Hello,

We rent laboratory instruments to small clinics, vets and field hospitals. We need a benchtop automated chemistry analyzer: it takes blood samples and liquid reagents, doses and warms each reaction, and reads its colour. Our units change hands every few weeks. Lids get yanked, probes get driven into tube caps and vials get spilt, and a spilt vial must not reach the electronics. Clinic staff must be able to change a bent probe themselves.

We want 400 a year. The place on the bench is 600 mm wide and 560 mm deep, without plugs and hose, under cupboards at 450 mm, also while the lid is being opened. One strong person should carry it, so 18 kg at most.

One load is at least 25 reagents, 18 samples and 35 reactions, at 80 tests an hour. Our reagent vials are 19.5 mm across and 60 mm high; samples come in 12 x 75 mm tubes. Reagents must stay 12 K below room temperature. Reactions run at 37 °C, and chilled reagent must be within 0.5 K of that in five minutes. Doses run from 2 to 400 microlitres, the smallest within 5 %. The tests need 340, 405, 505, 545, 580 and 630 nm.

It runs from a PC over a USB-B socket, and from 230 V mains through an IEC C14 inlet, at 85 W. Waste runs to a bottle on the floor. The lid must stay where it is left, and opening it must halt a run. Allow for 30 N on its handle and 20 N on the rack. IEC 61010-1 applies.

We aim at a build cost of 2,400 euros, with 40,000 euros for all tooling. Reaction cups are thrown away after use, and we will buy them in quantity. Your partner shop works in sheet metal and small machined parts, and two fitters do all the assembly.

Regards,
Purchasing, instrument rental

**Design reasoning**

## One probe, and what must come to it

Every test needs the same probe at a vial, a sample, a reaction cell and a wash place. The question is what moves. A gantry that travels both ways over fixed racks needs two guides at least 300 mm apart, driven together, and a loom that follows in both directions. The cells must still travel to a light beam, so that slide stays anyway. I let the head move only across (x) and down (z), and slide rack and cells under it (y), each on its own narrow slide.

From left to right stand the rack, an island with bottle and wash cup, the cell lane and the syringe. The probe needs 277 mm, from the outer vials to the far cells; the head travels 288. Down, it travels 90. Raised, its tip clears a standing 75 mm tube by about 5.

## Forty cells and one beam

In a single row at 9 mm pitch, 35 cells are 315 long. All must pass both the probe and the beam, 40 further back, so block and stroke sweep about 660 mm, and the bench place is 560 deep. Two rows of 20 make a block 192 long with 226 of travel, 418 in all. The rows are staggered by half a pitch, so a beam through the block meets a cell of one row and passes beside those of the other.

The cells come as moulded polystyrene strips of five. They are the one piece bought in quantity, so they get the one injection mould. Each cell stands in its own pocket in a heated aluminium block. With a time constant of about 50 s, reagent at 12 °C is 25 x e^(-240/50) = 0.2 K short of 37 °C after four minutes.

A halogen lamp, a wheel with six filters and a photodiode sit on one milled block astride the lane, dowelled to the chassis.

## Keeping reagents cold on a moving rack

The milled rack core holds 28 vials; 20 tubes stand beside it, uncooled. It rests on a cold plate over two Peltier modules, whose extruded heat sink is also the slide's carriage, so no separate carriage is needed. A fan under the fins blows the heat out through the sole. The rack should settle some 14 K under the room. The core lifts off two coned pins for cleaning.

## Slides, and the force each has

Rack and cell slides run in acetal blocks on 8 mm stainless rods. Two blocks guide on the left rod. The third has a slot that lets the right rod lie 1 mm to either side, so the rods need no exact spacing. Both slides span 292 mm, so one rod serves four places.

The loaded rack is 2.9 kg. Friction at 0.25 takes 7 N, and reaching 120 mm/s in 0.1 s takes 3.5 N. The stepper at six tenths of its 0.4 N m gives 0.24 / 0.00955 = 25 N at the belt. The head, at 0.6 kg, needs about 2 N plus the loom's drag from the same drive. It runs on a 12 mm ball rail on a 47 x 12 aluminium bar behind the gantry's beam. The lift's small stepper gives 30 N through a 4 mm lead, for a slide of about 0.1 kg. The cell slide's screw gives 80 N for 0.6 kg.

The syringe is different. Its 500 microlitres take 30 mm, so 2 microlitres are 0.12 mm of stroke. The 0.06 play of a block on a rod would let the saddle rock as it turns back, and the plunger with it, so the syringe gets a preloaded ball rail. A 1 mm lead gives 0.083 microlitres a full step. Each draw goes 0.5 mm too far and comes back, which takes up the screw's lash. At 2 bar the plunger needs 3.3 N plus its friction; the drive gives 170 N.

## A probe meant to survive a tube cap

The probe is a 1.6 mm stainless tube with a 0.5 bore. Some 79 mm of it stand free below its guide, and if its tip can slip aside it would buckle near 24 N, less than the lift can push. So the guide is sprung: it yields at 2.5 N, reaches about 3.5 N after 3 mm, and lifts a flag to a sensor. At 100 mm/s that leaves 30 ms to stop. The guide is acetal because the probe also senses liquid, as the capacitor of an oscillator. A straight probe unscrews from above with only its cover off.

## A lid that opens under a cupboard

A lid hinged at the back would be some 430 mm deep and stand about 570 high when open. A quarter-round visor turning back under a fixed hood stays below 398 with its handle. Friction washers at the pivots hold it: four faces x 240 N x 0.2 x 7.9 mm = 1.5 N m, against an estimated 0.9 from its weight. A magnet and a reed switch halt the run when it opens.

## Shells and frame for 400 a year

An injection mould for a 530 mm shell would take most of the tooling money, and there are three shells. Vacuum forming in flame-retardant ABS needs only simple tools, but asks for draft, large radii and routed openings. Formed heights scatter, so the two base shells stay 1.2 mm apart at their seam; the deck then seats on its pillars.

The shells carry only the hood, the visor, the wash cup, loose covers and small fittings. Every driven axis stands on a flat 3 mm aluminium chassis, mostly on laser-cut, bent brackets. Rod seats are reamed after bending. Motors, rails, belts, syringe, valve, fans and supply are bought. All steppers run open loop after homing, which saves encoders.

## Leads, tubes and spills

Every lead that follows the head, the lift, the rack or the cells lies in a rolling U between two clamps, so its length stays constant. The dosing tube runs inside the head's loom. The main board has a plastic roof, and the supply hangs behind a metal guard, with the chassis earthed at a stud. Waste falls through a hose to the rear panel.

## Building and servicing

The fitters build slides, pump, photometer, gantry and head aside, and screw them down from above, the photometer from below. Leads are plugged into the main board before its roof goes on. Then come the shells, head, liquids, visor and hood. Valve, syringe, bottle and rack come out from above the deck.

## Check against the brief

- Bench place: met, about 530 x 502 x 398 mm in 600 x 560 x 450, also while the visor swings.
- Mass: met, about 15 kg of the 18 allowed.
- Load: met, with 28 reagents, 20 samples and 40 reactions for the 25, 18 and 35 asked. Both vessel sizes fit, in 20 mm pockets and 12.4 mm holes.
- 80 tests an hour: to be tested; each test has 45 s.
- Cooling by 12 K, and warming to within 0.5 K: to be tested; the estimates are 14 K and 0.2 K.
- Doses: 400 microlitres take 24 of 30 mm, met. The 5 % at 2 microlitres is to be tested; one full step is 4 %.
- USB-B, C14 and floor waste: met; the rear panel has the inlet, the USB socket's opening and a drain port 64 mm above the bench.
- Six wavelengths: all six filters are there; the signal at 340 nm, where a halogen lamp is weak, is to be tested.
- 85 W: to be tested. With every load on and all motors at full current, the 24 V rail would carry 5.1 A, or 122 W. So the control program adds up the loads that it switches and holds the rail to 3 A, about what a run takes: 72 W, or 85 W from the mains if the supply loses no more than 15 %. At most four motors move at once, which with lamp, fans, valve and boards makes 3.0 A; heater and cooler get what is left. This may cost test rate and cooling; both are to be tested with the limit on.
- Spills: missed. The main board has its roof, but the wells have open floors without drip trays, so liquid can reach drives, sensors and the mains supply below. This is the main weakness for rental. Both slides need rimmed trays that travel along, and drives, sensors and supply need drip roofs; drains, cooling air and the tray's scant height under the cell block have to be worked out.
- Probe change by clinic staff: missed for a kinked one, which can't rise through the guide's nose, 11 mm of 1.65 mm bore. A detachable hub must let it out downward; its seal, the tip's height and the contact for sensing liquid have to be worked out, and the change tested.
- Probe driven into a tube cap: missed for tall caps, not shown for others. The lift has to stop within the guide's 3 mm, or its 30 N can buckle the probe; that is to be tested. A cap more than 5 mm above its tube would meet even the raised tip, from the side, where nothing yields. Either the tip must rise higher or a bar must hold back capped tubes; the heights have to be worked out.
- Lid: holding is to be tested with worn washers; the switch for the halt is there, but how far the visor opens before it acts is to be tested.
- 30 N on the handle: to be tested; the base's rim may give about 2 mm.
- 20 N on the rack: met. The tubes' outer edge overhangs the core by 38 mm, and 20 N x 38 mm = 0.76 N m beats an empty rack's own weight, about 16 N x 43 mm = 0.69 N m. So the tube floor has two feet, bent down from its outer edge. They end 1 mm above the heat sink; standing on it, they could lift the core off the cold plate. Pressed there, an empty rack leans 1.5° until the feet meet the sink, and they carry the missing 0.07 N m with about 2 N. At a corner, beyond the feet, 20 N x 22 mm = 0.44 N m stands against 16 N x 90 mm = 1.4 N m.
- IEC 61010-1: missed while a spill can reach the mains supply; the rest is to be tested. There is no emergency button; the mains switch cuts all drives.
- Cost: not costed. Formed shells, plain rods, open-loop steppers and a single mould serve it, but build and tooling must be priced against 2,400 and 40,000 euros before release.

The lift has no brake. Without current, the 0.1 kg slide puts at most 1 N x 4 mm / 2π = 0.6 mN m on the screw. The detent torque of such a motor is usually several times that, so the slide should stay up; if a test shows that it sinks, it needs a brake or a finer lead.

I also accept that the rack leans 4° on its feet when it is set on a table, and that strips are loaded at two stops, because the opening is shorter than the rows.

## Spilt vials, kinked probes and tall caps

The model that follows has neither the trays and the further drip roofs, nor the detachable probe hub, nor the higher tip or the bar against tall caps. They hold up its release.

design.py (build123d, millimetres) builds the pieces and their assembly, and ends with product, the parts list, where each made piece names the folder of its shop programs. Its other words: bodies: what moves as one, the first standing still; joins: how the copies of a body hold; joints: a tree, each at 0 in the pose drawn; holds_by: the pair that keeps a setting, or hand, or load; stops: copies that meet at the end of a range; couples: gears, screws, belts and cables; springs: their two ends; cables: drawn only; order: each copy with the way it comes from, and how far; show: about six seconds of the product at work; yearly: how many are made in a year; spec: the ratings, loads, sizes and flows of such a product; drives: what moves each axis; tools: tool points with their payload. Part 1 of 5:

FILE: design.py
"""ChemWell-T benchtop chemistry analyzer.

Formed shells on a flat chassis. A gantry carries the probe across (x) and down (z); the cooled rack and the warm
cuvette carrier slide under it (y). A syringe doses,
"""

import contextlib
import functools
import math

from build123d import *


# ---- Base shells
WALL = 3
SOLE_Z, SEAM_Z, SEAM_GAP, DECK_Z = 16, 88, 1.2, 144  # the gap takes up the formed shells' heights, so that the deck seats on its pillars
SEAM_PLAN, DECK_PLAN, SOLE_PLAN = (265, 243, -250, 250), (241, 226, -216, 234), (252, 228, -215, 236)  # half width, half width of the front, front, rear
PLAN_R, KINK_Y, KINK_R = 24, -120, 120
SHOULDER, BILGE = (5, 30, 28), (7, 42, 32)  # draft from the seam, its length, and the radius that follows
WELL_DRAFT, WELL_RIM, WELL_R = 3, 5, 9
RACK_WELL = (-213, -46, -203, 60, 34)  # left, right, front, rear, depth
BOTTLE_WELL = (-28, 40, -176, -108, 18)
CUVETTE_WELL = (70, 128, -184, 60, 8)
PAD, PAD_Z = (150, 223, -198, 45), 145.5
BAY_HALF, BAY_FRONT, BAY_REAR, ISLAND_REAR = 222, 28, 146, -18
RACK_GAP, CUVETTE_GAP = (-208, -50.5, -197), (74, 124, -179)  # floors of the wells: left, right, front
YOKE_SLOT, VALVE_WINDOW = (5, -166, -118), (23, -70, -20)  # width or half width, front, rear
REAR_WINDOW = (-208, 145, 33, 75)
WALL_LEAN = {"front": 6.4, "side": 2.4, "rear": 2.6}  # of the lower shell's wall at the seam; at the rear, the upper shell's leans as much
LAP, LAP_BEVEL, BOND = (110, 16, 7.5), 12, 0.05  # the strips behind the seam: length, depth under it, height over it
LAP_FRONT_X, LAP_SIDE_Y = (-150, 0, 150), (-12, 132)
RIM_BLOCK, RIM_LEAN, RIM_HOLE, RIM_BOND, RIM_ACCESS = (30, 17, 12), 3, 10, (0.06, 0.2), 9  # the bond lines of the lower and the upper block
RIM_SIDE_Y, RIM_NOSE_Y, RIM_RISE, INSERT_L = (-85, 60, 205), -200, 0.3, 8  # the blocks meet RIM_RISE over the lower shell's rim
AIR_OPENING, AIR_SLOT, AIR_PITCH = (41, -151, 93), (6, 74), (12, 83)  # under the cooler fan's whole run: half width, front, rear
DECK_BLOCK = (32, 48, -44, -18, 12)  # left, right, front, rear, height
BADGES = {"name": (-150, 132, 28), "series": (185, 34, 28)}  # middle, width, height
BADGE_Z, BADGE_T, BADGE_LEAN = 69, 1, 0.113

# ---- Hood and visor
HOOD_Z, HOOD_TOP, HOOD_HALF, HOOD_REAR = DECK_Z + 0.2, 380, 248, 226
HOOD_DRAFT, HOOD_LEAN, HOOD_EDGE_R, HOOD_BACK_R = 3, 4, 50, 95
HOOD_TIP, HOOD_MOUTH, HOOD_KNEE = -58, -14, 310
HOOD_RIBS, RIB_HALF, RIB_WIDTH, RIB_HEIGHT = (27, 72, 117), 186, 38, 7
HOOD_SCREW_Y, HOOD_SCREW_RISE = 96, 10
PIVOT_Y, PIVOT_Z, PIVOT_HOLE = 0, 163, 10.2
PIVOT_D, PIVOT_FLATS, PIVOT_HEAD, PIVOT_DRAW, PIVOT_WASHER = 10, 8, 4, 0.8, 2  # the pin can be drawn in by PIVOT_DRAW
VISOR_R, VISOR_HALF, VISOR_EDGE_R, VISOR_LAP, VISOR_DRAFT = 205, 234, 45, 15, 3
VISOR_OPEN, VISOR_SWING = 3, 87.7
HANDLE_PITCH, HANDLE_HEIGHT, HANDLE_DEPTH = 78, 30, 12
FRICTION_D, FRICTION_T = 20, 2
FRICTION_BORE, PIVOT_SPRING = 10.5, (12.5, 5.2, 0.6)
POST_X, POST_HOLES = VISOR_HALF - WALL - FRICTION_T, [(9, -8), (9, 8)]
REED, REED_AT, VISOR_MAGNET, INDEX_MAGNET = (22, 14, 6), (55, -200), (8, 3), (4, 2)

# ---- Chassis
PLATE, SHEET = 3, 2
FLOOR = 27
CHASSIS_PLAN = [(220, -218, 6), (243, -120, 20), (243, 239, 12)]
FOOT_D, FOOT_AT = 20, [(x, y) for x in (-208, 208) for y in (-203, 36, 200)] + [(0, -175), (0, -45), (-56, 130)]  # on these nine the plate sags 0.2
PILLAR_D, DECK_PILLAR_X = 10, 231
PILLAR_AT = [(8, -67), (-DECK_PILLAR_X, HOOD_SCREW_Y), (DECK_PILLAR_X, HOOD_SCREW_Y)]
BRACKET_FOOT, BRACKET_HOLE = 22, 15
CLINCH_HOLE = 5.4  # self-clinching nut M4
GUARD_AT, GUARD_SIZE, GUARD_FEET = (-142, 142), (196, 112), 88
SUPPLY_SIZE, SUPPLY_X, SUPPLY_RISE, SUPPLY_HOLES = (159, 30, 97), 15, 9, [(-39, 45), (39, 45), (0, 90)]
PANEL_X, PANEL_WIDTH, PANEL_FEET, PANEL_LEAN, PANEL_LIP = -32, 366, 174, 4, 16  # the lip stands over the seam
PANEL_PITCH, PANEL_ROWS, PANEL_GRIP = 84, (82, 97), (3.2, WALL)  # its screws through the lower and the upper shell: heights, and from panel to head
PORT_Z, INLET_X, CASE_FAN_X, DRAIN_AT, DRAIN_D = 57, -172, -82, (70, 64), 10
INLET_CUT, USB_CUT = (47.5, 28), (14, 13)  # snap-in IEC 60320 C14 module; USB-B socket
BOARD_T, BOARD_SPACER, STANDOFF = 1.6, 3, 12
MAIN_BOARD, MAIN_AT, MAIN_HOLES = (96, 160), (8, 160), [(x, y) for x in (-43, 43) for y in (-75, -8, 56)]
USB_X = -22
BOARD_COVER, TALL_POST = (99, -86, 80), 30  # width, front and rear from the board's middle; its standoffs
SOCKETS = {  # on each board, from its middle
    "Main board": {"rack motor": (-31.5, -74), "rack home": (-20.5, -74), "cooler": (-11.5, -74), "cooler fan": (-3.5, -74), "cold sensor": (4.5, -74), "lamp": (12.5, -74),
                   "wheel motor": (22.5, -74), "wheel index": (33.5, -74), "carrier home": (-27, -66), "heater": (-18, -66), "warm sensor": (-10, -66), "visor": (-1, -66),
                   "syringe motor": (10, -66), "syringe home": (21, -66), "valve": (30, -66), "x motor": (-34, -57), "x home": (-23, -57), "detector": (-10, -57), "head": (12, -57),
                   "carrier motor": (36, 22), "case fan": (-40, 66), "24 V": (-40, 42)},
    "Head board": {"loom": (0, 11), "lift motor": (-15, 1), "z home": (-4, -2), "probe": (4, -11)},
    "Level board": {"head": (-5, 9), "crash": (8, -9), "mixer": (-9, -9), "probe": (-1, -11)},
    "Detector board": {"main": (0.9, 8)},
}
SOCKET_H = 6
EARTH_AT = (-225, 180)

# ---- Motors, belts and sensors
NEMA17, NEMA11 = (42.3, 40, 31, 3, 4.5), (28, 32, 23, 2.5, 3.5)  # side, length, hole square, thread, its depth
PILOT_D, SHAFT_D, SHAFT_FLAT = 22, 5, 2
PULLEY_TEETH, BELT_PITCH, PULLEY_R, PULLEY_FLANGE_R = 30, 2, 9.3, 12  # GT2
BELT_WIDTH, BELT_T, BELT_OFFSET = 6, 1, 10
ANCHOR, ANCHOR_HOLE = (14, 18, 8), 5.5
PULLEY_DROP = ANCHOR[2] + BELT_T + PULLEY_R  # from a carriage's underside to the pulleys' axes
IDLER_SLOT = (11, 5.4)
SWITCH_PITCH, SENSOR_D, SENSOR_L = 19, 5, 16
LEAD_HOLE, LOOM_HOLE = 5, 10
LOOM_Y, LOOM_D, CLIP_REACH, CLIP_T = 114, 10, 13, 1  # P-clips: from screw to loom, and the tab
LOOM_CLIP_X, TRAY, TRAY_Z, TRAY_STUDS = 59, (156, 78, 18), 149, [(15, 159), (135, 159)]  # the tray: length, depth, height
CABLE_CLIP, CABLE_CLIPS = (22, 8, 4.6), [(-72, 24), (140, 28)]
WIRE_CLIP, TRAY_CLIPS, DECK_CLIPS = (2, 8, 2), [(30, 80), (140, 80)], [(100, -210, 90), (140, -160, 0), (140, -60, 0)]  # those under the deck with their turn
LEAD_CLIP, BEAM_CLIPS, APRON_CLIP = (6, 8, 3), [(-140, 198), (-50, 198)], (-25, 165)  # behind the gantry, for the X motor's and the X home switch's leads
INLINE_PLUG, INLINE_Y, INLINE_X = (8, 14, 6), 0, {"visor": 170, "valve": 204}  # the socket's size; both lie on the pad, under the syringe cover
RIBBON_CLAMP, RIBBON_WIDTH, RIBBON_T, RIBBON_GRIP = (24, 8, 3), 9, 1.3, 1  # the clamp squeezes the cores to RIBBON_GRIP

# ---- Gantry
BEAM_Y, BEAM_HALF, BEAM_Z, BEAM_TOP, BEAM_SCREW_X = 45, 219, 188, 238, 179
GANTRY_DEPTH, GANTRY_LEG, GANTRY_FEET = 50, 16, [(x, y) for x in (-204, 204) for y in (21, 43)]
SHIELD_T, SHIELD_HOLES = 1.5, [(-37, 146), (155, 173)]
SHIELD_EDGE = [(-45, BEAM_Z), (-45, 129), (-8, 129), (-8, 140), (147, 140), (170, 158), (188, 158), (BEAM_HALF - 1, BEAM_Z - 3), (BEAM_HALF - 1, BEAM_Z)]
BAR_HALF, BAR_DEPTH, BAR_T, BAR_Z = 186, 47, 12, 225
BAR_NOTCH, BAR_PLATE_HOLES = (172, 29), (144, 158)
RAIL, RAIL_X, RAIL_Y, RAIL_PITCH, RAIL_USED = (350, 12, 8), 5, 62, 25, (0, 3, 6, 10, 13)  # MGN12
RUNNER, RUNNER_TOP, RUNNER_HOLES, RUNNER_TAP = (45.4, 27, 10), 13, 20, 3.5  # MGN12H
BUFFER, BUFFER_Y = 8, 72.5
X_PULLEY, X_SWITCH = 190, -165
X_TRAVEL = (-194, 94)
RAIL_Z = BAR_Z + BAR_T / 2
HEAD_AT = (55, RAIL_Y, RAIL_Z + RUNNER_TOP)
DRIVE_Y = BEAM_Y + PLATE + BAR_DEPTH
X_AXIS_Z = HEAD_AT[2] - PULLEY_DROP

# ---- Head
CARRIAGE_HALF, CARRIAGE_FRONT, CARRIAGE_SKIRT = 37, 40, 42
LIFT_BAR, LIFT_BAR_AT = (12, 28, 130), (42, 26, 182)
LIFT_END_HOLES, LIFT_BACK_HOLES, LIFT_COVER_HOLES = (1, 9), (30, 52), (78, 124)
LIFT_DOWELS, LIFT_DOWEL, LIFT_DOWEL_FIT = [(3.5, -11), (-3, 5)], (2, 8), 0.02  # in both ends of the bar; so much tight there, and loose in the plates
LIFT_X, LIFT_ROD_Y, LIFT_SCREW_Y, LIFT_LEAD, LIFT_TRAVEL = 21, 10, 29, 4, 90
SHELF_Z = LIFT_BAR_AT[2] + LIFT_BAR[2]
LIFT_Z = LIFT_BAR_AT[2] + LIFT_TRAVEL
ARM_T, TOWER, LIFT_NUT = 8, 31, (10, 14)
GROOVE, GROOVE_Y, TONGUE_PLAY = (6, 3), 22, (0.06, 0.6)  # in the bar's left face: width, depth; the play at flanks and tip
BRIDGE_HOLES, LIFT_SENSOR, MIXER_AT, MIXER_LEAD = [(-7, 9.5), (7, 9.5)], (-10, -1.5), (-9, -27), (-19.5, -47)  # from the lift rod
LOOP_X, LOOP_GRIPS, LOOP_TAB = -21, (-3, 25), (15.5, 11)  # the face of the tabs on bridge and shelf, and their screws, from the lift rod; their height, and the screws'
LOOP_CLAMP, LOOP_TUBE, LOOP_LEAD, PROBE_LEAD, PINCH = (-3, 8, 8), 3.8, 5.6, 2, 0.1  # its ends and its two channels, from its screw; the share that it squeezes
MIXER, HOLDER_T, HOLDER_Z, HOLDER_BORES = (6, 14), 4, -15.5, (10, 5.9)  # the bores press on the guide and on the motor
PROBE_X, PROBE_Y, PROBE_TIP, PROBE_D, PROBE_WALL, PROBE_GIVE = 12, -34, 180, 1.6, 0.55, 3
PROBE_POINT = (0.8, 12)  # diameter at the tip, length of the taper
GUIDE_D, GUIDE_NECK, GUIDE_COLLAR, GUIDE_BORE, GUIDE_NOSE, GUIDE_LENGTH, GUIDE_GRIP = 12, 10, (22, 3), 5, 13, 48, 11
HUB_HEAD, HUB_THREAD, HUB_RELIEF = (8, 2.5), (6, 7.5), (4.8, 1.5)  # across flats or diameter, and length
HUB_PORT, PORT_DEPTH, MINI_NUT = (3.5, 0.635), 5, (4, 5.5)  # flat-bottomed 6-40 port; its fitting's head
TAG, TAG_TURN = (11, 0.5, 11.5), -40  # the level lead's solder tag: diameter, thickness, reach
PROBE_SPRING = (14.2, 0.9, 7, 25)  # outside, wire, active coils, free length
HEAD_COVER, HEAD_COVER_AT, HEAD_COVER_R, HEAD_COVER_WALL = (-50, 66, 53, 104), (42, 3, 253), 12, 2.5  # left, right, depth, height
HEAD_NOTCH, NOTCH_BEVELS, LOOM_NOTCH = (-9, 8, 85), (6, 10), (18, 52, 90)
PROBE_COVER, PROBE_COVER_Z, PROBE_COVER_WALL, PROBE_COVER_BROW = (19, -14, 33, 66.6), 266, 2, 25  # half width, front, rear, height
PROBE_COVER_SCREWS = [(1, -4), (-1, 24)]  # side, and place behind the probe
LEVEL_BOARD, LEVEL_AT, LEVEL_HOLES = (30, 26), (0, 19), [(0, -6), (10, 8)]
HEAD_BOARD, HEAD_BOARD_AT, HEAD_BOARD_HOLES = (46, 32), (76, 28), [(-18.5, -11.5), (18.5, 11.5)]
POST = (5.5, 20, 8)  # hexagon standoff: across flats, height, stud

# ---- The three slides under the deck
ROD_D, ROD_BORE, ROD_PLAY, SPIGOT_D, ROD_Z = 8, 8.02, 0.04, 6, 62
BLOCK, BLOCK_RISE, BLOCK_HOLE, LEAD_IN, CLOSE_HOLE = (24, 20, 22), 13, 8, 0.5, 3.2
FLOAT_SLOT = (10, 8.06)  # in the block on each slide's right rod
BUMPER_D, BUMPER_BORE, BUMPER_L = 12, 7.5, 6
SADDLE, SADDLE_RODS, SCREW_DROP, LEAD_D, SADDLE_SWITCH = (68, 60), 22, 8, 8, 29.5
SADDLE_GUIDE, FLAG_WIDTH = 54, 10  # the length over the carrier's two guiding blocks; the saddle's home flag is cut back level with them
NUT, NUT_HOLE = (18, 24, 30), 8
RACK_SLIDE, RACK_TRAVEL, RACK_RODS = (-133, -60), (-49, 111), 55
RACK_DRIVE_X, RACK_MOTOR_Y, RACK_BELT_SPAN = -45, -194, 275
CARRIER_SLIDE, CARRIER_TRAVEL, CARRIER_LEAD = (94, -92), (-35, 191), 8  # the stops lie beyond the last cuvette's place under the probe, and the first one's in the beam
LOADING_STOPS = (30, -32)  # where the front four and the rear four strips lift straight out
SYRINGE_SLIDE, SYRINGE_TRAVEL, SYRINGE_LEAD = (187, -127), (-30, 0), 1
SYRINGE_TOP, SYRINGE_NOSE, SYRINGE_TAIL, SYRINGE_SWITCH = 125, 25, 81, 27  # the saddle's underside, its two stop edges, and its flag
SYRINGE_RAIL, SYRINGE_RAIL_X, BED, BED_SCREWS = 100, -26, (12, 20), (5, 15)  # MGN12
SLIDE_Z = ROD_Z + BLOCK_RISE

# ---- Rack and cooler
SINK, SINK_BASE, FINS, FIN_PITCH, FIN = (-67, 87, 120), 5, 11, 8, (1.5, 21)  # left, right, length
PELTIER, PELTIER_Y, COLD_T, COLD_HOLES = (40, 4), 22, 6, [(x, y) for x in (-28, 28) for y in (-22, 22)]
COLD_BORE, COLD_SEAT, COLD_WASHER, DISC_SPRING = 4, (8.5, 3.5), (8, 3.2, 1), (8, 3.2, 0.55)
SINK_LEADS, PELTIER_LEADS, FOAM_T, SIDE_FOAM_T = (65, 35), 12, 6, 3
RACK_OFFSET, RACK_PINS, PIN_MOUTH = -FIN_PITCH, [(0, -57.5), (0, 57.5)], 11
PIN_D, PIN_SEAT, PIN_SLIP, DOWEL_L = 4, 3.97, 4.02, 16
DOWEL_FLOAT = 0.4  # each way, in the slot for the second dowel of a pair
CONE_PIN, CONE_TIP, CONE_SHANK = (6, 11), 1.2, 5.5  # diameter and height of a locating pin with a 60 degree point
COLD_Z = SLIDE_Z + SINK_BASE + PELTIER[1]
RACK_AT = (RACK_SLIDE[0] + RACK_OFFSET, RACK_SLIDE[1], COLD_Z + COLD_T)
CORE, CORE_R, POCKET = (98, 164, 52), 5, (20, 46)
REAGENTS = [(24 * (i - 1.5), 23 * (j - 3)) for i in range(4) for j in range(7)]
SAMPLES, SAMPLE_D = [(69.5 + 17 * (i - 0.5), 15 * (j - 4.5)) for i in range(2) for j in range(10)], 12.4  # 12 x 75 tubes
TUBE_PLATE, TUBE_POSTS, RACK_SHEET = (52.5, 87), [(69.5, -78), (69.5, 78)], 1.5
TUBE_FEET = (40, 30, 1)  # their distance from the middle, their width, and the air between them and the heat sink
CORE_SCREWS, COVER_POSTS = [(-24, -57.5), (-24, 57.5)], [(24, -57.5), (24, 57.5)]
JACKET_T, JACKET_END, JACKET_SCREW_Z, JACKET_SIDE_Y = 4, 51, 44, 11.5
JACKET_H = CORE[2] + RACK_SHEET + POST[1]
COOLER_FAN, CASE_FAN = (80, 25, 71.5), (50, 15, 40)  # side, depth, hole square

CELL, CELL_WALL, CELL_R, CELL_DRAFT, CELL_PITCH, CELLS, STRIPS = (8, 6.6, 28), 0.8, 2, 0.5, 9, 5, 4
STRIP_FLANGE, ROW_X, CELL_FOOT, STRIP_TAB = (10, 44.8, 1.2), 6, (0.8, 1.6), (9, 1.2, 5)  # the foot: inset, height
CARRIER, CARRIER_SPACER = (28, 192, 37), 9
CARRIER_SCREWS, CARRIER_DOWELS = [(7, -20), (-7, 20)], [(0, -25), (0, 25)]
POCKET_STEPS, CELL_PLAY = (0, 9, 17, 26), 0.1  # the depths at which a cell's pocket narrows or ends, and the air round the cell there
CARRIER_Z = SLIDE_Z + SHEET + CARRIER_SPACER
LIGHT_Y, LIGHT_Z, WINDOW_D = 6, 101.5, 1.8
WHEEL_AT, WHEEL_D, WHEEL_RIM, WHEEL_HUB, WHEEL_GAP = (40, LIGHT_Y, 77.5), 64, 7, (14, 13), 3
FILTER, FILTER_APERTURE, FILTER_SEATS, FILTERS, INDEX_GAP = (12.7, 4), 10, 8, 6, 1.5
FILTER_R = LIGHT_Z - WHEEL_AT[2]
OPTIC_WIDTH, OPTIC_LEG, OPTIC_LEFT, OPTIC_POST, OPTIC_FOOT = 30, 9, -36, 11, 18
OPTIC_FEET, OPTIC_DOWELS = [(-18, -8), (-18, 8)], [(-31, 0), (-5, 0)]
TUNNEL_HALF, TUNNEL_ROOF, OPTIC_TOP, BARREL_Z = 17, 55, 63, (15, 35)  # the heights count from the wheel's axis
STOP_HEAD, STOP_SHANK, STOP_D, LIGHT_TUBE_D = (12, 2), 6, 3, 4
SHADE_LENGTH, SHADE_WALL, SHADE_FLANGE, SHADE_SCREW_Z, COVER_PIN_Y = 15, 2.5, 3, 32, -9
LAMP_D, LAMP_DEPTH, LENS_T, HEAT_FILTER_T, BEAM_D = 12, 28, 4, 2, 8.5
DETECTOR_BOARD, DETECTOR_RISE, DETECTOR_HOLES = (30, 42), 4, [(-10, -12), (10, 16)]

# ---- Liquids and loose covers
BOTTLE_AT, BOTTLE, BOTTLE_NECK, CAP = (6, -142, 76), (60, 78, 96), (38, 138), (46, 112, 32)  # side, shoulder from, to; 38-430 neck
CUP_D, CUP_TOP, CUP_FLANGE, CUP_SCREW_X = 24, 172, (38, 2), 15
CUP_BOWL, CUP_DROP, STANDPIPE, WASH_WELL, CUP_DRAIN = (20, 26), 12, (7, 12), (4, 10), -6.5  # widths with depth or height
WELL_STRETCH, CUP_SHIFT = 4, 3  # well and standpipe are so much longer in y, and the cup can be set so far each way
CUP_FLATS, CUP_NUT = 22, 16  # across the stem's flats; the length of the nut beside them
ELBOW, ELBOW_TURN = (9, 20), 135  # its axis under the cup, and its reach
FITTING_AT, FITTING_D, FITTING_ENDS = (8, -84), 9.5, (-14, 5)  # 3/8-24 bulkhead with two 1/4-28 ports
SYRINGE_Z, BARREL, VALVE, VALVE_HOLE, SOLENOID = 152.5, (8, 50), (38, 22, 12), 15.5, (19, 30)
YOKE, VALVE_PORTS, TUBE_NUT = (20, 26, 30), [(-6, 0), (6, 0)], (8, 10)  # the nut: thread, head
DOSING_TUBE, BOTTLE_TUBE = 1.6, 3.2  # PTFE
PLUNGER_BLOCK, PLUNGER_FLOAT = (16, 8, 10), 0.75
CUVETTE_COVER, PROBE_WINDOW = (58, 140, -193, 4, 12), (30, 14)  # left, right, front, rear, height
SYRINGE_COVER = (160, 213, -183, 24, 16.5)

UP, DOWN, LEFT, RIGHT, FRONT, REAR = (0, 0, 1), (0, 0, -1), (-1, 0, 0), (1, 0, 0), (0, -1, 0), (0, 1, 0)
SUBTRACT, INTERSECT = Mode.SUBTRACT, Mode.INTERSECT
BASE = (Align.CENTER, Align.CENTER, Align.MIN)
PITCH = {2: 0.4, 2.5: 0.45, 3: 0.5, 4: 0.7, 5: 0.8, 6: 1}
CLEAR = {2.5: 2.9, 3: 3.4, 4: 4.5, 5: 5.5}


# ---------------------------------------------------------------- features

def tan(degrees):
    return math.tan(math.radians(degrees))


def sin(degrees):
    return math.sin(math.radians(degrees))


def cos(degrees):
    return math.cos(math.radians(degrees))


def level(z):
    return Plane.XY.offset(z)


def across(x):
    """The plane at x, with y and z as its coordinates."""
    return Plane.YZ.offset(x)


def facing(y):
    """The plane at y, with x and z as its coordinates; it looks to the front."""
    return Plane.XZ.offset(-y)


def aim(point, way=UP, x=None):
    """The place at a point whose z axis looks along way."""
    return Plane(point, x or (REAR if abs(way[0]) > 0.9 else RIGHT), way).location


def on_z(points, z):
    return [(x, y, z) for x, y in points]


def on_y(points, y):
    return [(x, y, z) for x, z in points]


def on_x(points, x):
    return [(x, y, z) for y, z in points]


def square(side, u=0, v=0):
    return [(u + i * side / 2, v + j * side / 2) for i in (-1, 1) for j in (-1, 1)]


def mirrored(half):
    return half + [(-corner[0], *corner[1:]) for corner in half[::-1]]


def patch(u0, u1, v0, v1, r=0, on=Plane.XY):
    """A rectangle between two corners, as a sketch."""
    with BuildSketch(on) as sketch:
        with Locations(((u0 + u1) / 2, (v0 + v1) / 2)):
            RectangleRounded(abs(u1 - u0), abs(v1 - v0), r) if r else Rectangle(abs(u1 - u0), abs(v1 - v0))
    return sketch.sketch


def oblong(u, v, length, width, angle=0, on=Plane.XY):
    with BuildSketch(on) as sketch:
        with Locations((u, v)):
            SlotOverall(length, width, rotation=angle)
    return sketch.sketch


def outline(corners, on=Plane.XY):
    """A polygon of (u, v) or (u, v, corner radius), as a sketch."""
    points = [corner[:2] for corner in corners]
    clockwise = sum((b[0] - a[0]) * (b[1] + a[1]) for a, b in zip(points, points[1:] + points[:1])) > 0
    with BuildSketch(on) as sketch:
        Polygon(*(points[::-1] if clockwise else points), align=None)
        for u, v, *radius in corners:
            if radius and radius[0]:
                fillet(sketch.vertices().sort_by_distance((u, v))[0], radius[0])
    return sketch.sketch


def folded(line, t, on, r=None):
    """The section of a bent sheet: line is one face, and the sheet lies to its left. The inner radius is t unless given."""
    r, points = r or t, [Vector(p) for p in line]
    ways = [(b - a).normalized() for a, b in zip(points, points[1:])]
    near, far = [], []
    for point, before, after in zip(points, ways[:1] + ways, ways + ways[-1:]):
        mitre = Vector(-before.Y - after.Y, before.X + after.X) * (t / (1 + before.dot(after)))
        turn = before.cross(after).Z
        radii = (0, 0) if abs(turn) < 1e-9 else (r + t, r) if turn > 0 else (r, r + t)
        near.append((point.X, point.Y, radii[0]))
        far.append((point.X + mitre.X, point.Y + mitre.Y, radii[1]))
    return outline(near + far[::-1], on)


def slab(x0, x1, y0, y1, z0, z1, r=0, mode=Mode.ADD):
    extrude(patch(x0, x1, y0, y1, r, level(min(z0, z1))), abs(z1 - z0), mode=mode)


def brick(size, z=0, r=0, mode=Mode.ADD):
    slab(-size[0] / 2, size[0] / 2, -size[1] / 2, size[1] / 2, z, z + size[2], r, mode)


def boss(points, way, d, length, mode=Mode.ADD):
    with Locations(*[aim(point, way) for point in points]):
        Cylinder(d / 2, length, align=BASE, mode=mode)


def bore(points, way, d, depth):
    boss(points, way, d, depth, SUBTRACT)


def pierce(points, d, t=30):
    """Holes through a piece that lies on z = 0."""
    bore(on_z(points, 0), UP, d, t)


def dowel_seats(pair, d, t=PLATE):
    """Through a plate on z = 0: a round hole for the first dowel, and for the second a slot that points at it, which stops the turning and leaves their distance free."""
    (x0, y0), (x1, y1) = pair
    pierce([(x0, y0)], d, t)
    extrude(oblong(x1, y1, d + 2 * DOWEL_FLOAT, d, math.degrees(math.atan2(y1 - y0, x1 - x0))), t, mode=SUBTRACT)


def tapped(points, way, d, depth):
    """Blind threads; the tap drill goes three pitches further."""
    bore(points, way, d, depth)
    bore(points, way, d - PITCH[d], depth + 3 * PITCH[d])


def spun(profile, mode=Mode.ADD):
    """Revolves (radius, z) corners about z."""
    revolve(outline(profile, Plane.XZ), Axis.Z, mode=mode)


def hexagon(flats, z, height, mode=Mode.ADD):
    corners = [(flats / 2 / cos(30) * cos(60 * k), flats / 2 / cos(30) * sin(60 * k)) for k in range(6)]
    extrude(outline(corners, level(z)), height, mode=mode)


def ring(outside, inside, height):
    with BuildPart() as piece:
        Cylinder(outside / 2, height, align=BASE)
        if inside:
            pierce([(0, 0)], inside, height)
    return piece.part


def slide_ends(slide, travel, length):
    """Where the inner faces of a slide's two brackets stand."""
    return slide[1] + travel[0] - length / 2 - BUMPER_L, slide[1] + travel[1] + length / 2 + BUMPER_L


RACK_ENDS = slide_ends(RACK_SLIDE, RACK_TRAVEL, SINK[2])
CARRIER_ENDS = slide_ends(CARRIER_SLIDE, CARRIER_TRAVEL, SADDLE_GUIDE)
SYRINGE_ENDS = (SYRINGE_SLIDE[1] + SYRINGE_TRAVEL[0] - SYRINGE_NOSE, SYRINGE_SLIDE[1] + SYRINGE_TAIL)
X_STOPS = [(HEAD_AT[0] + end + side * (RUNNER[0] + BUFFER) / 2, BUFFER_Y) for end, side in zip(X_TRAVEL, (-1, 1))]
RAIL_HOLES, SYRINGE_RAIL_HOLES = ([RAIL_PITCH * (k + 0.5) - length / 2 for k in range(length // RAIL_PITCH)] for length in (RAIL[0], SYRINGE_RAIL))

# The leads of each slide roll in a U, whose fixed end is clamped at the middle of the travel
RIBBON_AT = {"rack": (RACK_SLIDE[0] + RACK_RODS, RACK_SLIDE[1] + sum(RACK_TRAVEL) / 2), "carrier": (CARRIER_SLIDE[0] + SADDLE_RODS, CARRIER_SLIDE[1] + sum(CARRIER_TRAVEL) / 2)}
TRAY_CLIP = (LOOM_CLIP_X + sum(X_TRAVEL) / 2, LOOM_Y - CLIP_REACH)
BLOCK_HOLES = [(-BLOCK_HOLE, 0), (BLOCK_HOLE, 0)]


def on_panel(x, z, out=0):
    """The place on the rear panel's face, or so far outside it, that looks to the rear. The panel touches the shells at their seam."""
    lean = PANEL_LEAN if z < SEAM_Z else -WALL_LEAN["rear"]
    return aim((x, SEAM_PLAN[3] - WALL - (SEAM_Z - z) * tan(lean), z), (0, cos(lean), -sin(lean))) * Pos(0, 0, out)


def on_rim(side, y):
    """The place on the inner edge of the seam, on the left (-1) or right (1), whose y axis looks inward."""
    half, nose, front, _ = SEAM_PLAN
    slant = math.degrees(math.atan2(half - nose, KINK_Y - front)) * (y < KINK_Y)
    return Pos(side * (half + (y - KINK_Y) * tan(slant)), y, SEAM_Z) * Rot(0, 0, side * (90 - slant)) * Pos(0, WALL)


PANEL_SCREWS = [[(PANEL_X + k * PANEL_PITCH, z) for k in range(-2, 3, every)] for z, every in zip(PANEL_ROWS, (1, 2))]
RIM_PLACES = [on_rim(side, y) * Pos(0, 0, RIM_RISE) for side in (-1, 1) for y in (RIM_NOSE_Y, *RIM_SIDE_Y)]
RIM_SCREWS = [tuple((place * Pos(0, RIM_BOND[1] + RIM_HOLE)).position)[:2] for place in RIM_PLACES]
LAP_PLACES = [*[Pos(x, SEAM_PLAN[2] + WALL, SEAM_Z) * Rot(WALL_LEAN["front"], 0, 0) for x in LAP_FRONT_X],
              *[on_rim(side, y) * Rot(WALL_LEAN["side"], 0, 0) for side in (-1, 1) for y in LAP_SIDE_Y]]

# Where the bent brackets stand on the chassis, and how far their two screws lie from their middle
STANDING = {
    "Rack front bracket": (Pos(RACK_SLIDE[0], RACK_ENDS[0], FLOOR) * Rot(0, 0, 180), RACK_RODS),
    "Rack rear bracket": (Pos(RACK_SLIDE[0], RACK_ENDS[1], FLOOR), RACK_RODS),
    "Rack motor bracket": (Pos(RACK_DRIVE_X, RACK_MOTOR_Y, FLOOR) * Rot(0, 0, -90), 14),
    "Rack idler bracket": (Pos(RACK_DRIVE_X + PLATE, RACK_MOTOR_Y + RACK_BELT_SPAN, FLOOR) * Rot(0, 0, 90), 10),
    "Carrier front bracket": (Pos(CARRIER_SLIDE[0], CARRIER_ENDS[0], FLOOR) * Rot(0, 0, 180), 26),
    "Carrier rear bracket": (Pos(CARRIER_SLIDE[0], CARRIER_ENDS[1], FLOOR), 27),
    "Syringe front bracket": (Pos(SYRINGE_SLIDE[0], SYRINGE_ENDS[0] - PLATE, FLOOR), 12),
    "Syringe rear bracket": (Pos(SYRINGE_SLIDE[0], SYRINGE_ENDS[1], FLOOR), 27),
    "Bottle stand": (Pos(BOTTLE_AT[0], BOTTLE_AT[1] + 26, FLOOR) * Rot(0, 0, 180), 16),
    "Guard": (Pos(*GUARD_AT, FLOOR), GUARD_FEET),
    "Rear panel": (Pos(on_panel(PANEL_X, FLOOR).position) * Rot(0, 0, 180), PANEL_FEET),
}
GANTRY_SCREWS = [(x, BEAM_Y + y) for x, y in GANTRY_FEET]
OPTIC_SCREWS, OPTIC_PINS = ([(WHEEL_AT[0] + x, WHEEL_AT[1] + y) for x, y in points] for points in (OPTIC_FEET, OPTIC_DOWELS))
OPTIC_NEAR, OPTIC_FAR = (CARRIER_SLIDE[0] + s * TUNNEL_HALF - WHEEL_AT[0] for s in (-1, 1))
OPTIC_RIGHT, OPTIC_POSTS = OPTIC_FAR + OPTIC_POST, (OPTIC_NEAR - OPTIC_POST / 2, OPTIC_FAR + OPTIC_POST / 2)
COVER_PINS = [(x, COVER_PIN_Y) for x in OPTIC_POSTS]
MAIN_POSTS = [(MAIN_AT[0] + x, MAIN_AT[1] + y) for x, y in MAIN_HOLES]


def foot_screws(name):
    place, half = STANDING[name]
    return [tuple((place * Pos(x, BRACKET_HOLE)).position)[:2] for x in (-half, half)]


CHASSIS_NUTS = [point for name in STANDING for point in foot_screws(name)] + GANTRY_SCREWS


# ---------------------------------------------------------------- housing

def base_sections(plan, z_end, flank, wall, count=13):
    """The six-sided plans of a base shell, at even steps along its flank from the seam to the flat at z_end."""
    draft, length, radius = flank
    total, up = length + radius * math.radians(90 - draft), math.copysign(1, z_end - SEAM_Z)
    width, height = length * sin(draft) + radius * cos(draft), length * cos(draft) + radius * (1 - sin(draft))
    sections = []
    for k in range(count):
        run = min(total * k / (count - 1), length)
        lean = draft + math.degrees((total * k / (count - 1) - run) / radius)
        share = (run * sin(draft) + radius * (cos(draft) - cos(lean))) / width
        z = SEAM_Z + (z_end - SEAM_Z) * (run * cos(draft) + radius * (sin(lean) - sin(draft))) / height
        lean = math.degrees(math.atan2(0.8 * sin(lean), cos(lean)))
        side, nose, front, rear = (a + (b - a) * share for a, b in zip(SEAM_PLAN, plan))
        inset = wall * cos(lean)
        half = [(nose - inset * 0.85, front + inset, PLAN_R - inset), (side - inset, KINK_Y, KINK_R - inset), (side - inset, rear - inset, PLAN_R - inset)]
        sections.append(outline(mirrored(half), level(z - up * wall * sin(lean) * (k > 0))))
    return sections


def well(x0, x1, y0, y1, depth, wall):
    """The room of a drafted well with a rounded rim; with wall, as the underside of the sheet has it."""
    top, rim = DECK_Z - wall, WELL_RIM - wall
    with BuildPart() as room:
        slab(x0 - 12, x1 + 12, y0 - 12, y1 + 12, top, top + 6)
        grown = wall * (1 - tan(WELL_DRAFT))
        extrude(patch(x0 - grown, x1 + grown, y0 - grown, y1 + grown, WELL_R + grown, level(top)), -depth, taper=WELL_DRAFT)
        rim_edges = max(room.faces().filter_by(Axis.Z).filter_by_position(Axis.Z, top - 0.01, top + 0.01), key=lambda f: f.area).inner_wires()[0].edges()
        fillet(rim_edges, rim)
        fillet(room.edges().group_by(Axis.Z)[0], 2 + wall)
    return room.part


@functools.cache
def upper_form(wall=0):
    """The upper shell as a solid; with wall, its inside, which is the forming tool."""
    with BuildPart() as form:
        loft(base_sections(DECK_PLAN, DECK_Z, SHOULDER, wall))
        for sizes in (RACK_WELL, BOTTLE_WELL, CUVETTE_WELL):
            add(well(*sizes, wall), mode=SUBTRACT)
        add(syringe_pad(wall))
    return form.part


def syringe_pad(wall):
    x0, x1, y0, y1 = PAD
    with BuildPart() as pad:
        extrude(patch(x0 + wall, x1 - wall, y0 + wall, y1 - wall, 20 - wall, level(PAD_Z - wall)), -9, taper=-5)
        fillet(pad.edges().group_by(Axis.Z)[-1], WELL_RIM - wall)
    return pad.part


@functools.cache
def lower_form(wall=0):
    with BuildPart() as form:
        loft(base_sections(SOLE_PLAN, SOLE_Z, BILGE, wall))
    return form.part


def hood_half(z):
    return HOOD_HALF - (z - HOOD_Z) * tan(HOOD_DRAFT)


@functools.cache
def hood_form(wall=0, front=HOOD_TIP, skirt=0):
    """The hood as a solid; with wall, its inside, which is the forming tool."""
    top, foot = HOOD_TOP - wall, HOOD_Z - skirt
    with BuildPart() as form:
        rear = [HOOD_REAR - wall - (z - HOOD_Z) * tan(HOOD_LEAN) for z in (foot, top)]
        extrude(outline([(front, foot), (rear[0], foot), (rear[1], top, HOOD_BACK_R - wall), (front, top)], across(0)), HOOD_HALF + 5, both=True)
        extrude(outline([(s * (hood_half(z) - wall), z) for s, z in ((1, foot), (1, top + 1), (-1, top + 1), (-1, foot))], facing(0)), 300, both=True, mode=INTERSECT)
        fillet([e for e in form.edges() if abs(e.center().X) > 200 and e.center().Y > front + 1 and e.center().Z > foot + 1], HOOD_EDGE_R - wall)
        for y in HOOD_RIBS:
            add(hood_rib(y, wall))
    return form.part


def hood_rib(y, wall):
    """A low bead with sloping flanks across the hood's top."""
    slope, sunk = 50, 2
    shift = wall * (1 - sin(slope)) / cos(slope)
    with BuildPart() as rib:
        half = RIB_WIDTH / 2 + sunk * tan(slope) - shift
        reach = RIB_HALF + sunk * tan(slope) - shift
        extrude(patch(-reach, reach, y - half, y + half, half - 3, level(HOOD_TOP - wall - sunk)), RIB_HEIGHT + sunk, taper=slope)
        fillet(rib.edges().group_by(Axis.Z)[-1], 7 - wall)
    return rib.part


def visor_half(z):
    return VISOR_HALF - z * tan(VISOR_DRAFT)


def visor_form(wall=0, lap=VISOR_LAP):
    """About the pivot axis: a quarter round with drafted cheeks, which runs on straight by lap at both ends."""
    r = VISOR_R - wall
    touch = (r * cos(VISOR_DRAFT), r * sin(VISOR_DRAFT))
    with BuildPart() as form:
        with BuildSketch(Plane.YZ):
            with BuildLine():
                ThreePointArc((0, r), (r * cos(45), r * sin(45)), touch)
                Polyline(touch, (touch[0] + (touch[1] + lap) * tan(VISOR_DRAFT), -lap), (-lap, -lap), (-lap, r), (0, r))
            make_face()
        extrude(amount=VISOR_HALF + 5, both=True)
        extrude(outline(mirrored([(visor_half(z) - wall, z) for z in (-lap, r + 1)]), facing(0)), 300, both=True, mode=INTERSECT)
        fillet([e for e in form.edges() if abs(e.center().X) > 200 and min(e.center().Y, e.center().Z) > 0.1 - lap], VISOR_EDGE_R - wall)
    return form.part


def deck_openings():
    """The outlines that are routed through the deck: the bay with the floors of its two wells and the wash cup's notch, the bottle's floor, the valve's window and the slots."""
    r, x, side, half = 5.5, SYRINGE_SLIDE[0], BOTTLE[0] / 2 + 0.75, CUP_FLATS / 2 + 0.1
    notch = [(PROBE_X + u, *rest) for u, *rest in mirrored([(-half, ISLAND_REAR, 3), (-half, PROBE_Y - half - 2 * CUP_SHIFT - 0.5, CUP_FLATS / 2 - 0.5)])]
    bay = [(RACK_GAP[0], RACK_GAP[2], 8), (RACK_GAP[1], RACK_GAP[2], r), (RACK_GAP[1], ISLAND_REAR, r), *notch, (CUVETTE_GAP[0], ISLAND_REAR, r), (CUVETTE_GAP[0], CUVETTE_GAP[2], r),
           (CUVETTE_GAP[1], CUVETTE_GAP[2], r), (CUVETTE_GAP[1], BAY_FRONT, r), (BAY_HALF, BAY_FRONT, r), (BAY_HALF, BAY_REAR, r), (-BAY_HALF, BAY_REAR, r), (-BAY_HALF, BAY_FRONT, r), (RACK_GAP[0], BAY_FRONT, r)]
    width, front, rear = YOKE_SLOT
    return {"bay": outline(bay),
            "bottle": patch(BOTTLE_AT[0] - side, BOTTLE_AT[0] + side, BOTTLE_AT[1] - side, BOTTLE_AT[1] + side, 8),
            "valve": patch(x - VALVE_WINDOW[0], x + VALVE_WINDOW[0], *VALVE_WINDOW[1:], 3),
            "cup slot": oblong(PROBE_X + CUP_SCREW_X, PROBE_Y, 2 * CUP_SHIFT + CLEAR[3], CLEAR[3], 90),
            **{name: oblong(x + s * (YOKE[0] / 2 - 1), (front + rear) / 2, rear - front, width, 90) for name, s in (("left slot", -1), ("right slot", 1))}}


DECK_HOLES = {FITTING_D + 0.2: [FITTING_AT], CLEAR[4]: PILLAR_AT,
              CLEAR[3]: [(s * (POST_X + x), PIVOT_Y + y) for s in (-1, 1) for x, y in POST_HOLES]}


def panel_screw_holes(row):
    with Locations(*[on_panel(x, z, -1) for x, z in PANEL_SCREWS[row]]):
        Cylinder(CLEAR[4] / 2, WALL + 2, align=BASE, mode=SUBTRACT)


def make_upper_shell():
    with BuildPart() as shell:
        add(upper_form())
        add(upper_form(WALL), mode=SUBTRACT)
        split(bisect_by=level(SEAM_Z + SEAM_GAP))
        for opening in deck_openings().values():
            extrude(opening, PAD_Z + 1, mode=SUBTRACT)
        for d, points in DECK_HOLES.items():
            pierce(points, d, PAD_Z + 1)
        panel_screw_holes(1)
    return shell.part


def air_slots():
    middle = sum(AIR_OPENING[1:]) / 2
    return [oblong(RACK_SLIDE[0] + i * AIR_PITCH[0], middle + j * AIR_PITCH[1], *AIR_SLOT[::-1], 90) for i in range(-3, 4) for j in (-1, 0, 1)]


def make_lower_shell():
    with BuildPart() as shell:
        add(lower_form())
        add(lower_form(WALL), mode=SUBTRACT)
        extrude(patch(*REAR_WINDOW, 6, facing(SEAM_PLAN[3] + 5)), 30, mode=SUBTRACT)
        extrude([slot.face() for slot in air_slots()], FLOOR, mode=SUBTRACT)
        pierce(FOOT_AT, CLEAR[4], FLOOR)
        pierce(RIM_SCREWS, RIM_ACCESS, SEAM_Z)
        panel_screw_holes(0)
    return shell.part


def lap_section():
    """As (y, z) corners: the face y = 0 is bonded inside the lower shell, and the bevel over z = 0 leads the upper shell on and backs its rim."""
    _, depth, height = LAP
    return [(0, -depth), (WALL, -depth), (WALL, height), (height * tan(LAP_BEVEL), height), (0, 0)]


def make_lap_strip():
    with BuildPart() as strip:
        extrude(outline(lap_section(), across(0)), LAP[0] / 2, both=True)
    return strip.part


def rim_section():
    _, depth, height = RIM_BLOCK
    return [(0, 0), (depth, 0), (depth, height), (height * tan(RIM_LEAN), height)]


def make_rim_block():
    """One is bonded in each shell; they meet on z = 0. The upper one's insert is set from the far side, so that the screw draws it onto a step."""
    with BuildPart() as block:
        extrude(outline(rim_section(), across(0)), RIM_BLOCK[0] / 2, both=True)
        pierce([(0, RIM_HOLE)], CLEAR[4])
        bore([(0, RIM_HOLE, RIM_BLOCK[2])], DOWN, 5, INSERT_L + 1)
    return block.part


def hood_mouth():
    """What is routed off the hood's front, seen from the side."""
    with BuildSketch(Plane.YZ) as mouth:
        with BuildLine():
            TangentArc((HOOD_MOUTH, HOOD_KNEE), (HOOD_TIP + 1, HOOD_Z), tangent=(0, -1))
            Polyline((HOOD_TIP + 1, HOOD_Z), (HOOD_TIP - 20, HOOD_Z), (HOOD_TIP - 20, HOOD_TOP + 20), (HOOD_MOUTH, HOOD_TOP + 20), (HOOD_MOUTH, HOOD_KNEE))
        make_face()
    return mouth.sketch


def hood_screw(side):
    """The seat of a side screw on the hood, and the way that its head looks."""
    z = DECK_Z + HOOD_SCREW_RISE
    return (side * hood_half(z), HOOD_SCREW_Y, z), (side * cos(HOOD_DRAFT), 0, sin(HOOD_DRAFT))


def make_hood():
    with BuildPart() as hood:
        add(hood_form())
        add(hood_form(WALL), mode=SUBTRACT)
        extrude(hood_mouth(), HOOD_HALF + 1, both=True, mode=SUBTRACT)
        for seat, way in map(hood_screw, (-1, 1)):
            bore([Vector(seat) - Vector(way) * 5], way, CLEAR[4], 8)
    return hood.part


def handle_seat(radius):
    """On the visor's flat lap, where the handle meets the hood's lip and ends the opening."""
    y = HOOD_MOUTH * cos(VISOR_OPEN) + (HOOD_TOP - WALL - PIVOT_Z) * sin(VISOR_OPEN) - HANDLE_DEPTH / 2
    return [(x, y, radius) for x in (-HANDLE_PITCH / 2, HANDLE_PITCH / 2)]


def make_visor():
    with BuildPart() as visor:
        add(visor_form())
        add(visor_form(WALL), mode=SUBTRACT)
        reach = VISOR_R + 10
        extrude(outline([(-VISOR_LAP, -VISOR_LAP, VISOR_LAP), (reach, -VISOR_LAP), (reach, reach), (-VISOR_LAP, reach)], across(0)), VISOR_HALF + 5, both=True, mode=INTERSECT)
        bore([(-VISOR_HALF - 5, 0, 0)], RIGHT, PIVOT_HOLE, 2 * VISOR_HALF + 10)
        bore(handle_seat(VISOR_R - 5), UP, CLEAR[4], 8)
    return visor.part


def badge(width, height):
    with BuildPart() as plate:
        brick((width, height, BADGE_T), r=4)
    return plate.part


def make_name_plate():
    return badge(*BADGES["name"][1:])


def make_series_plate():
    return badge(*BADGES["series"][1:])


def make_deck_block():
    """The pale block at the island's rear edge, beside the wash cup."""
    left, right, front, rear, height = DECK_BLOCK
    with BuildPart() as block:
        brick((right - left, rear - front, height), r=2)
    return block.part


def make_visor_post():
    """Stands on the deck; x = 0 is the face that the friction washer bears on. The flats of its hole keep the pivot pin still."""
    height, half, play = PIVOT_Z - DECK_Z, 13, PIVOT_HOLE - PIVOT_D
    with BuildPart() as post:
        extrude(folded([(-PLATE, height + 11), (-PLATE, 0), (14, 0)], PLATE, facing(0)), half, both=True)
        extrude(outline(mirrored([(half, -1), (half, height + 11, 8)]), across(0)), 20, both=True, mode=INTERSECT)
        with BuildSketch(across(0)):
            with Locations((0, height)):
                Circle(PIVOT_HOLE / 2)
                Rectangle(PIVOT_HOLE + 1, PIVOT_FLATS + play, mode=INTERSECT)
        extrude(amount=-PLATE, mode=SUBTRACT)
        pierce(POST_HOLES, CLEAR[3], PLATE)
    return post.part


PIVOT_ROUND = 2 * FRICTION_T + WALL - PIVOT_DRAW


def make_pivot_pin():
    """z = 0 is under its head. The visor turns on the round part, the flats slide in the post, and a screw from inside draws it in."""
    r, end = PIVOT_D / 2, PIVOT_ROUND + PLATE
    with BuildPart() as pin:
        spun([(0, -PIVOT_HEAD), (FRICTION_D / 2, -PIVOT_HEAD), (FRICTION_D / 2, 0), (r, 0), (r, end - 0.3), (r - 0.3, end), (0, end)])
        for s in (-1, 1):
            slab(-r, r, s * PIVOT_FLATS / 2, s * PIVOT_D, PIVOT_ROUND, end, mode=SUBTRACT)
        tapped([(0, 0, end)], DOWN, 5, 9)
    return pin.part

def make_friction_washer():
    """z = 0 is the face that rubs. The back is bonded to the visor's cheek and takes up its draft; the thick side is at +y."""
    with BuildPart() as washer:
        Cylinder(FRICTION_D / 2, 2 * FRICTION_T, align=BASE)
        pierce([(0, 0)], FRICTION_BORE, 2 * FRICTION_T)
        split(bisect_by=Plane(Pos(0, 0, FRICTION_T) * Rot(VISOR_DRAFT, 0, 0)), keep=Keep.BOTTOM)
    return washer.part


def make_hood_bracket():
    """Stands on the deck over its pillar, and leans with the hood's side."""
    inside = lambda rise: hood_half(DECK_Z + rise) - WALL - DECK_PILLAR_X
    seat, way = hood_screw(1)
    with BuildPart() as bracket:
        extrude(folded([(-7, 0), (inside(0), 0), (inside(17), 17)], SHEET, facing(0)), 9, both=True)
        pierce([(0, 0)], CLEAR[4], SHEET)
        bore([Vector(seat) - Vector(DECK_PILLAR_X, HOOD_SCREW_Y, DECK_Z) - Vector(way) * 6], way, CLINCH_HOLE, 6)
    return bracket.part


def make_cuvette_cover():
    """Two holes, off its middle, drop over the pins on the optical block, so it lies one way only."""
    left, right, front, rear, height = CUVETTE_COVER
    half, length, setback = (right - left) / 2, (rear - front) / 2, 8
    with BuildPart() as cover:
        extrude(folded([(-half, height), (-half, 0), (half, 0), (half, height)], WALL, facing(0)), length, both=True)
        flat = half - 2 * WALL
        extrude(outline(mirrored([(flat - 1, -length, 5), (flat - 1, setback - length), (half + 1, setback - length), (half + 1, length)]), level(-1)), height + 2, mode=INTERSECT)
        extrude(oblong(CARRIER_SLIDE[0] - (left + right) / 2, PROBE_Y - (front + rear) / 2, *PROBE_WINDOW), WALL, mode=SUBTRACT)
        pierce([(WHEEL_AT[0] + x - (left + right) / 2, WHEEL_AT[1] + y - (front + rear) / 2) for x, y in COVER_PINS], CONE_PIN[0] + 0.5, WALL)
    return cover.part


def make_syringe_cover():
    left, right, front, rear, height = SYRINGE_COVER
    half = (right - left) / 2
    with BuildPart() as cover:
        extrude(folded([(half, 0), (half, height), (-half, height), (-half, 0)], WALL, facing(0)), (rear - front) / 2, both=True)
    return cover.part


# ---------------------------------------------------------------- chassis

def make_chassis():
    half, front, rear = AIR_OPENING
    with BuildPart() as chassis:
        extrude(outline(mirrored(CHASSIS_PLAN)), PLATE)
        slab(RACK_SLIDE[0] - half, RACK_SLIDE[0] + half, front, rear, 0, PLATE, 4, SUBTRACT)
        pierce(OPTIC_SCREWS + PILLAR_AT + [EARTH_AT], CLEAR[4])
        pierce(CHASSIS_NUTS + FOOT_AT, CLINCH_HOLE)
        dowel_seats(OPTIC_PINS, PIN_SLIP)
        pierce(MAIN_POSTS, 4.2)
        pierce([(x + u, y) for x, y in RIBBON_AT.values() for u, _ in BLOCK_HOLES], 3)
    return chassis.part


def make_foot_spacer():
    return ring(PILLAR_D, CLEAR[4], FLOOR - PLATE - SOLE_Z - WALL)


def make_pillar():
    height = DECK_Z - WALL - FLOOR
    with BuildPart() as pillar:
        Cylinder(PILLAR_D / 2, height, align=BASE)
        chamfer(pillar.edges().filter_by(GeomType.CIRCLE), 0.5)
        tapped([(0, 0, 0)], UP, 4, 10)
        tapped([(0, 0, height)], DOWN, 4, 10)
    return pillar.part


def make_ribbon_clamp():
    """z = 0 is the face that it is screwed to; its channel pinches the ribbon."""
    with BuildPart() as clamp:
        brick(RIBBON_CLAMP, r=1)
        brick((RIBBON_WIDTH, RIBBON_CLAMP[1], RIBBON_GRIP), mode=SUBTRACT)
        pierce(BLOCK_HOLES, CLEAR[3])
    return clamp.part


COVER_HOLES = [(x, y) for x, y in MAIN_HOLES if y > -10]


def make_board_cover():
    """A roof over the whole main board, against drips from the bay. Its screws lie behind the gantry, so it goes on when all leads are plugged in."""
    width, front, rear = BOARD_COVER
    with BuildPart() as cover:
        slab(-width / 2, width / 2, front, rear, 0, SHEET, 3)
        pierce(COVER_HOLES, CLEAR[3])
    return cover.part


def make_board_spacer():
    return ring(6, CLEAR[3], BOARD_SPACER)


def upright(name, edge, t=PLATE):
    """An angle that stands on the chassis: its wall from y = 0 to t, with edge as its (x, z) outline, and a foot behind with two screw holes."""
    half, height = edge[0][0], max(corner[1] for corner in edge)
    extrude(folded([(0, height), (0, 0), (BRACKET_FOOT, 0)], t, across(0)), half, both=True)
    extrude(outline([(half, -1)] + edge + [(-half, -1)], facing(0)), BRACKET_FOOT, both=True, mode=INTERSECT)
    pierce([(s * STANDING[name][1], BRACKET_HOLE) for s in (-1, 1)], CLEAR[4], t)


def gable(width, height):
    return mirrored([(width / 2, height, 3)])


def wall_holes(points, d):
    bore(on_y(points, 0), REAR, d, PLATE)


def motor_seat(motor, u, v, place=on_y, way=REAR, pilot=PILOT_D + 0.3):
    """The pilot hole and the four screw holes of a NEMA face, through a plate."""
    bore(place([(u, v)], 0), way, pilot, PLATE)
    bore(place(square(motor[2], u, v), 0), way, CLEAR[motor[3]], PLATE)


def make_guard():
    """The pale wall behind the rack; it carries the supply and keeps fingers off the mains."""
    with BuildPart() as guard:
        upright("Guard", gable(*GUARD_SIZE), SHEET)
        wall_holes([(SUPPLY_X + x, z) for x, z in SUPPLY_HOLES], CLEAR[3])
    return guard.part


USB_AT = (MAIN_AT[0] + USB_X, FLOOR + STANDOFF - PLATE + BOARD_T + 5.5)
CASE_FAN_STUDS = square(CASE_FAN[2])[::3]


def panel_face(x, z, out=0):
    """As on_panel, in the panel's own coordinates."""
    return STANDING["Rear panel"][0].inverse() * on_panel(x, z, out)


def panel_cut(at, size):
    return patch(-size[0] / 2, size[0] / 2, -size[1] / 2, size[1] / 2, 1, Plane(panel_face(*at)))


def open_cuts():
    """The rear panel's openings that nothing covers, the USB socket's and the fan's slots; their edges are broken 0.3."""
    return [panel_cut(USB_AT, USB_CUT), *[oblong(6 * k, 0, 42 - 2 * k * k, 4, 90, Plane(panel_face(CASE_FAN_X, PORT_Z))) for k in range(-3, 4)]]


def make_rear_panel():
    """Lies against the inside of both shells and is screwed to them: it shuts the window, backs the strip over it, and splices the seam."""
    line = [tuple(panel_face(PANEL_X, z).position)[1:] for z in (SEAM_Z + PANEL_LIP, SEAM_Z)]
    with BuildPart() as panel:
        extrude(folded(line + [(0, 0), (BRACKET_FOOT, 0)], SHEET, across(0)), PANEL_WIDTH / 2, both=True)
        pierce([(s * PANEL_FEET, BRACKET_HOLE) for s in (-1, 1)], CLEAR[4], SHEET)
        extrude([cut.face() for cut in (panel_cut((INLET_X, PORT_Z), INLET_CUT), *open_cuts())], -SHEET, mode=SUBTRACT)
        fan = panel_face(CASE_FAN_X, PORT_Z, -SHEET)
        for d, places in ((3, [fan * Pos(u, v) for u, v in CASE_FAN_STUDS]), (DRAIN_D + 0.3, [panel_face(*DRAIN_AT, -SHEET)]), (CLINCH_HOLE, [panel_face(x, z, -SHEET) for row in PANEL_SCREWS for x, z in row])):
            with Locations(*places):
                Cylinder(d / 2, SHEET, align=BASE, mode=SUBTRACT)
    return panel.part


def make_bottle_stand():
    """Two holes in its top let the driver through."""
    height, half, screws = BOTTLE_AT[2] - FLOOR, 26, [(s * STANDING["Bottle stand"][1], BRACKET_HOLE) for s in (-1, 1)]
    with BuildPart() as stand:
        extrude(folded([(2 * half - 8, height), (0, height), (0, 0), (BRACKET_FOOT, 0)], PLATE, across(0)), half, both=True)
        pierce(screws, CLEAR[4], PLATE)
        bore(on_z(screws, height), DOWN, 9, PLATE + 1)
    return stand.part


def bare_board(size, holes):
    with BuildPart() as board:
        brick((*size, BOARD_T), r=2)
        pierce(holes, 3.2)
    return board.part


def make_main_board():
    return bare_board(MAIN_BOARD, MAIN_HOLES)


def make_head_board():
    return bare_board(HEAD_BOARD, HEAD_BOARD_HOLES)


def make_level_board():
    return bare_board(LEVEL_BOARD, LEVEL_HOLES)


def make_detector_board():
    return bare_board(DETECTOR_BOARD, [(u, v - DETECTOR_RISE) for u, v in DETECTOR_HOLES])


# ---------------------------------------------------------------- gantry

def make_gantry():
    """One blue sheet: the beam and its legs, two cheeks bent back, and their feet bent in. The origin is on the chassis, under the beam's face."""
    top, under, leg = BEAM_TOP - FLOOR, BEAM_Z - FLOOR, BEAM_HALF - GANTRY_LEG
    apron = [(SHIELD_EDGE[0][0] + 1, under, 2), (SHIELD_EDGE[0][0] + 1, 112, 2), (147, 114, 2), (166, 136, 2), (leg - 12, 136, 2), (leg, 150, 2)]
    with BuildPart() as gantry:
        extrude(folded([(-BEAM_HALF, GANTRY_DEPTH), (-BEAM_HALF, 0), (BEAM_HALF, 0), (BEAM_HALF, GANTRY_DEPTH)], PLATE, level(2 * PLATE)), top - 2 * PLATE)
        extrude(outline([(-leg, 0), (-leg, under, 2), *apron, (leg, 0)], facing(PLATE)), PLATE, mode=SUBTRACT)
        for s in (-1, 1):
            foot = [(s * BEAM_HALF, 12), (s * BEAM_HALF, 0), (s * (BEAM_HALF - BRACKET_FOOT), 0)]
            extrude(folded(foot[::-s], PLATE, facing(GANTRY_DEPTH)), GANTRY_DEPTH - 14)
        slab(-BEAM_HALF, BEAM_HALF, 0, 14, 0, 10, mode=SUBTRACT)
        pierce(GANTRY_FEET, CLEAR[4], PLATE)
        wall_holes([(k * BEAM_SCREW_X, BAR_Z - FLOOR) for k in (-1, 0, 1)], CLEAR[4])
        wall_holes([(x, z - FLOOR) for x, z in SHIELD_HOLES], CLINCH_HOLE)
        wall_holes([(x, z - FLOOR) for x, z in TRAY_STUDS], 4)
    return gantry.part
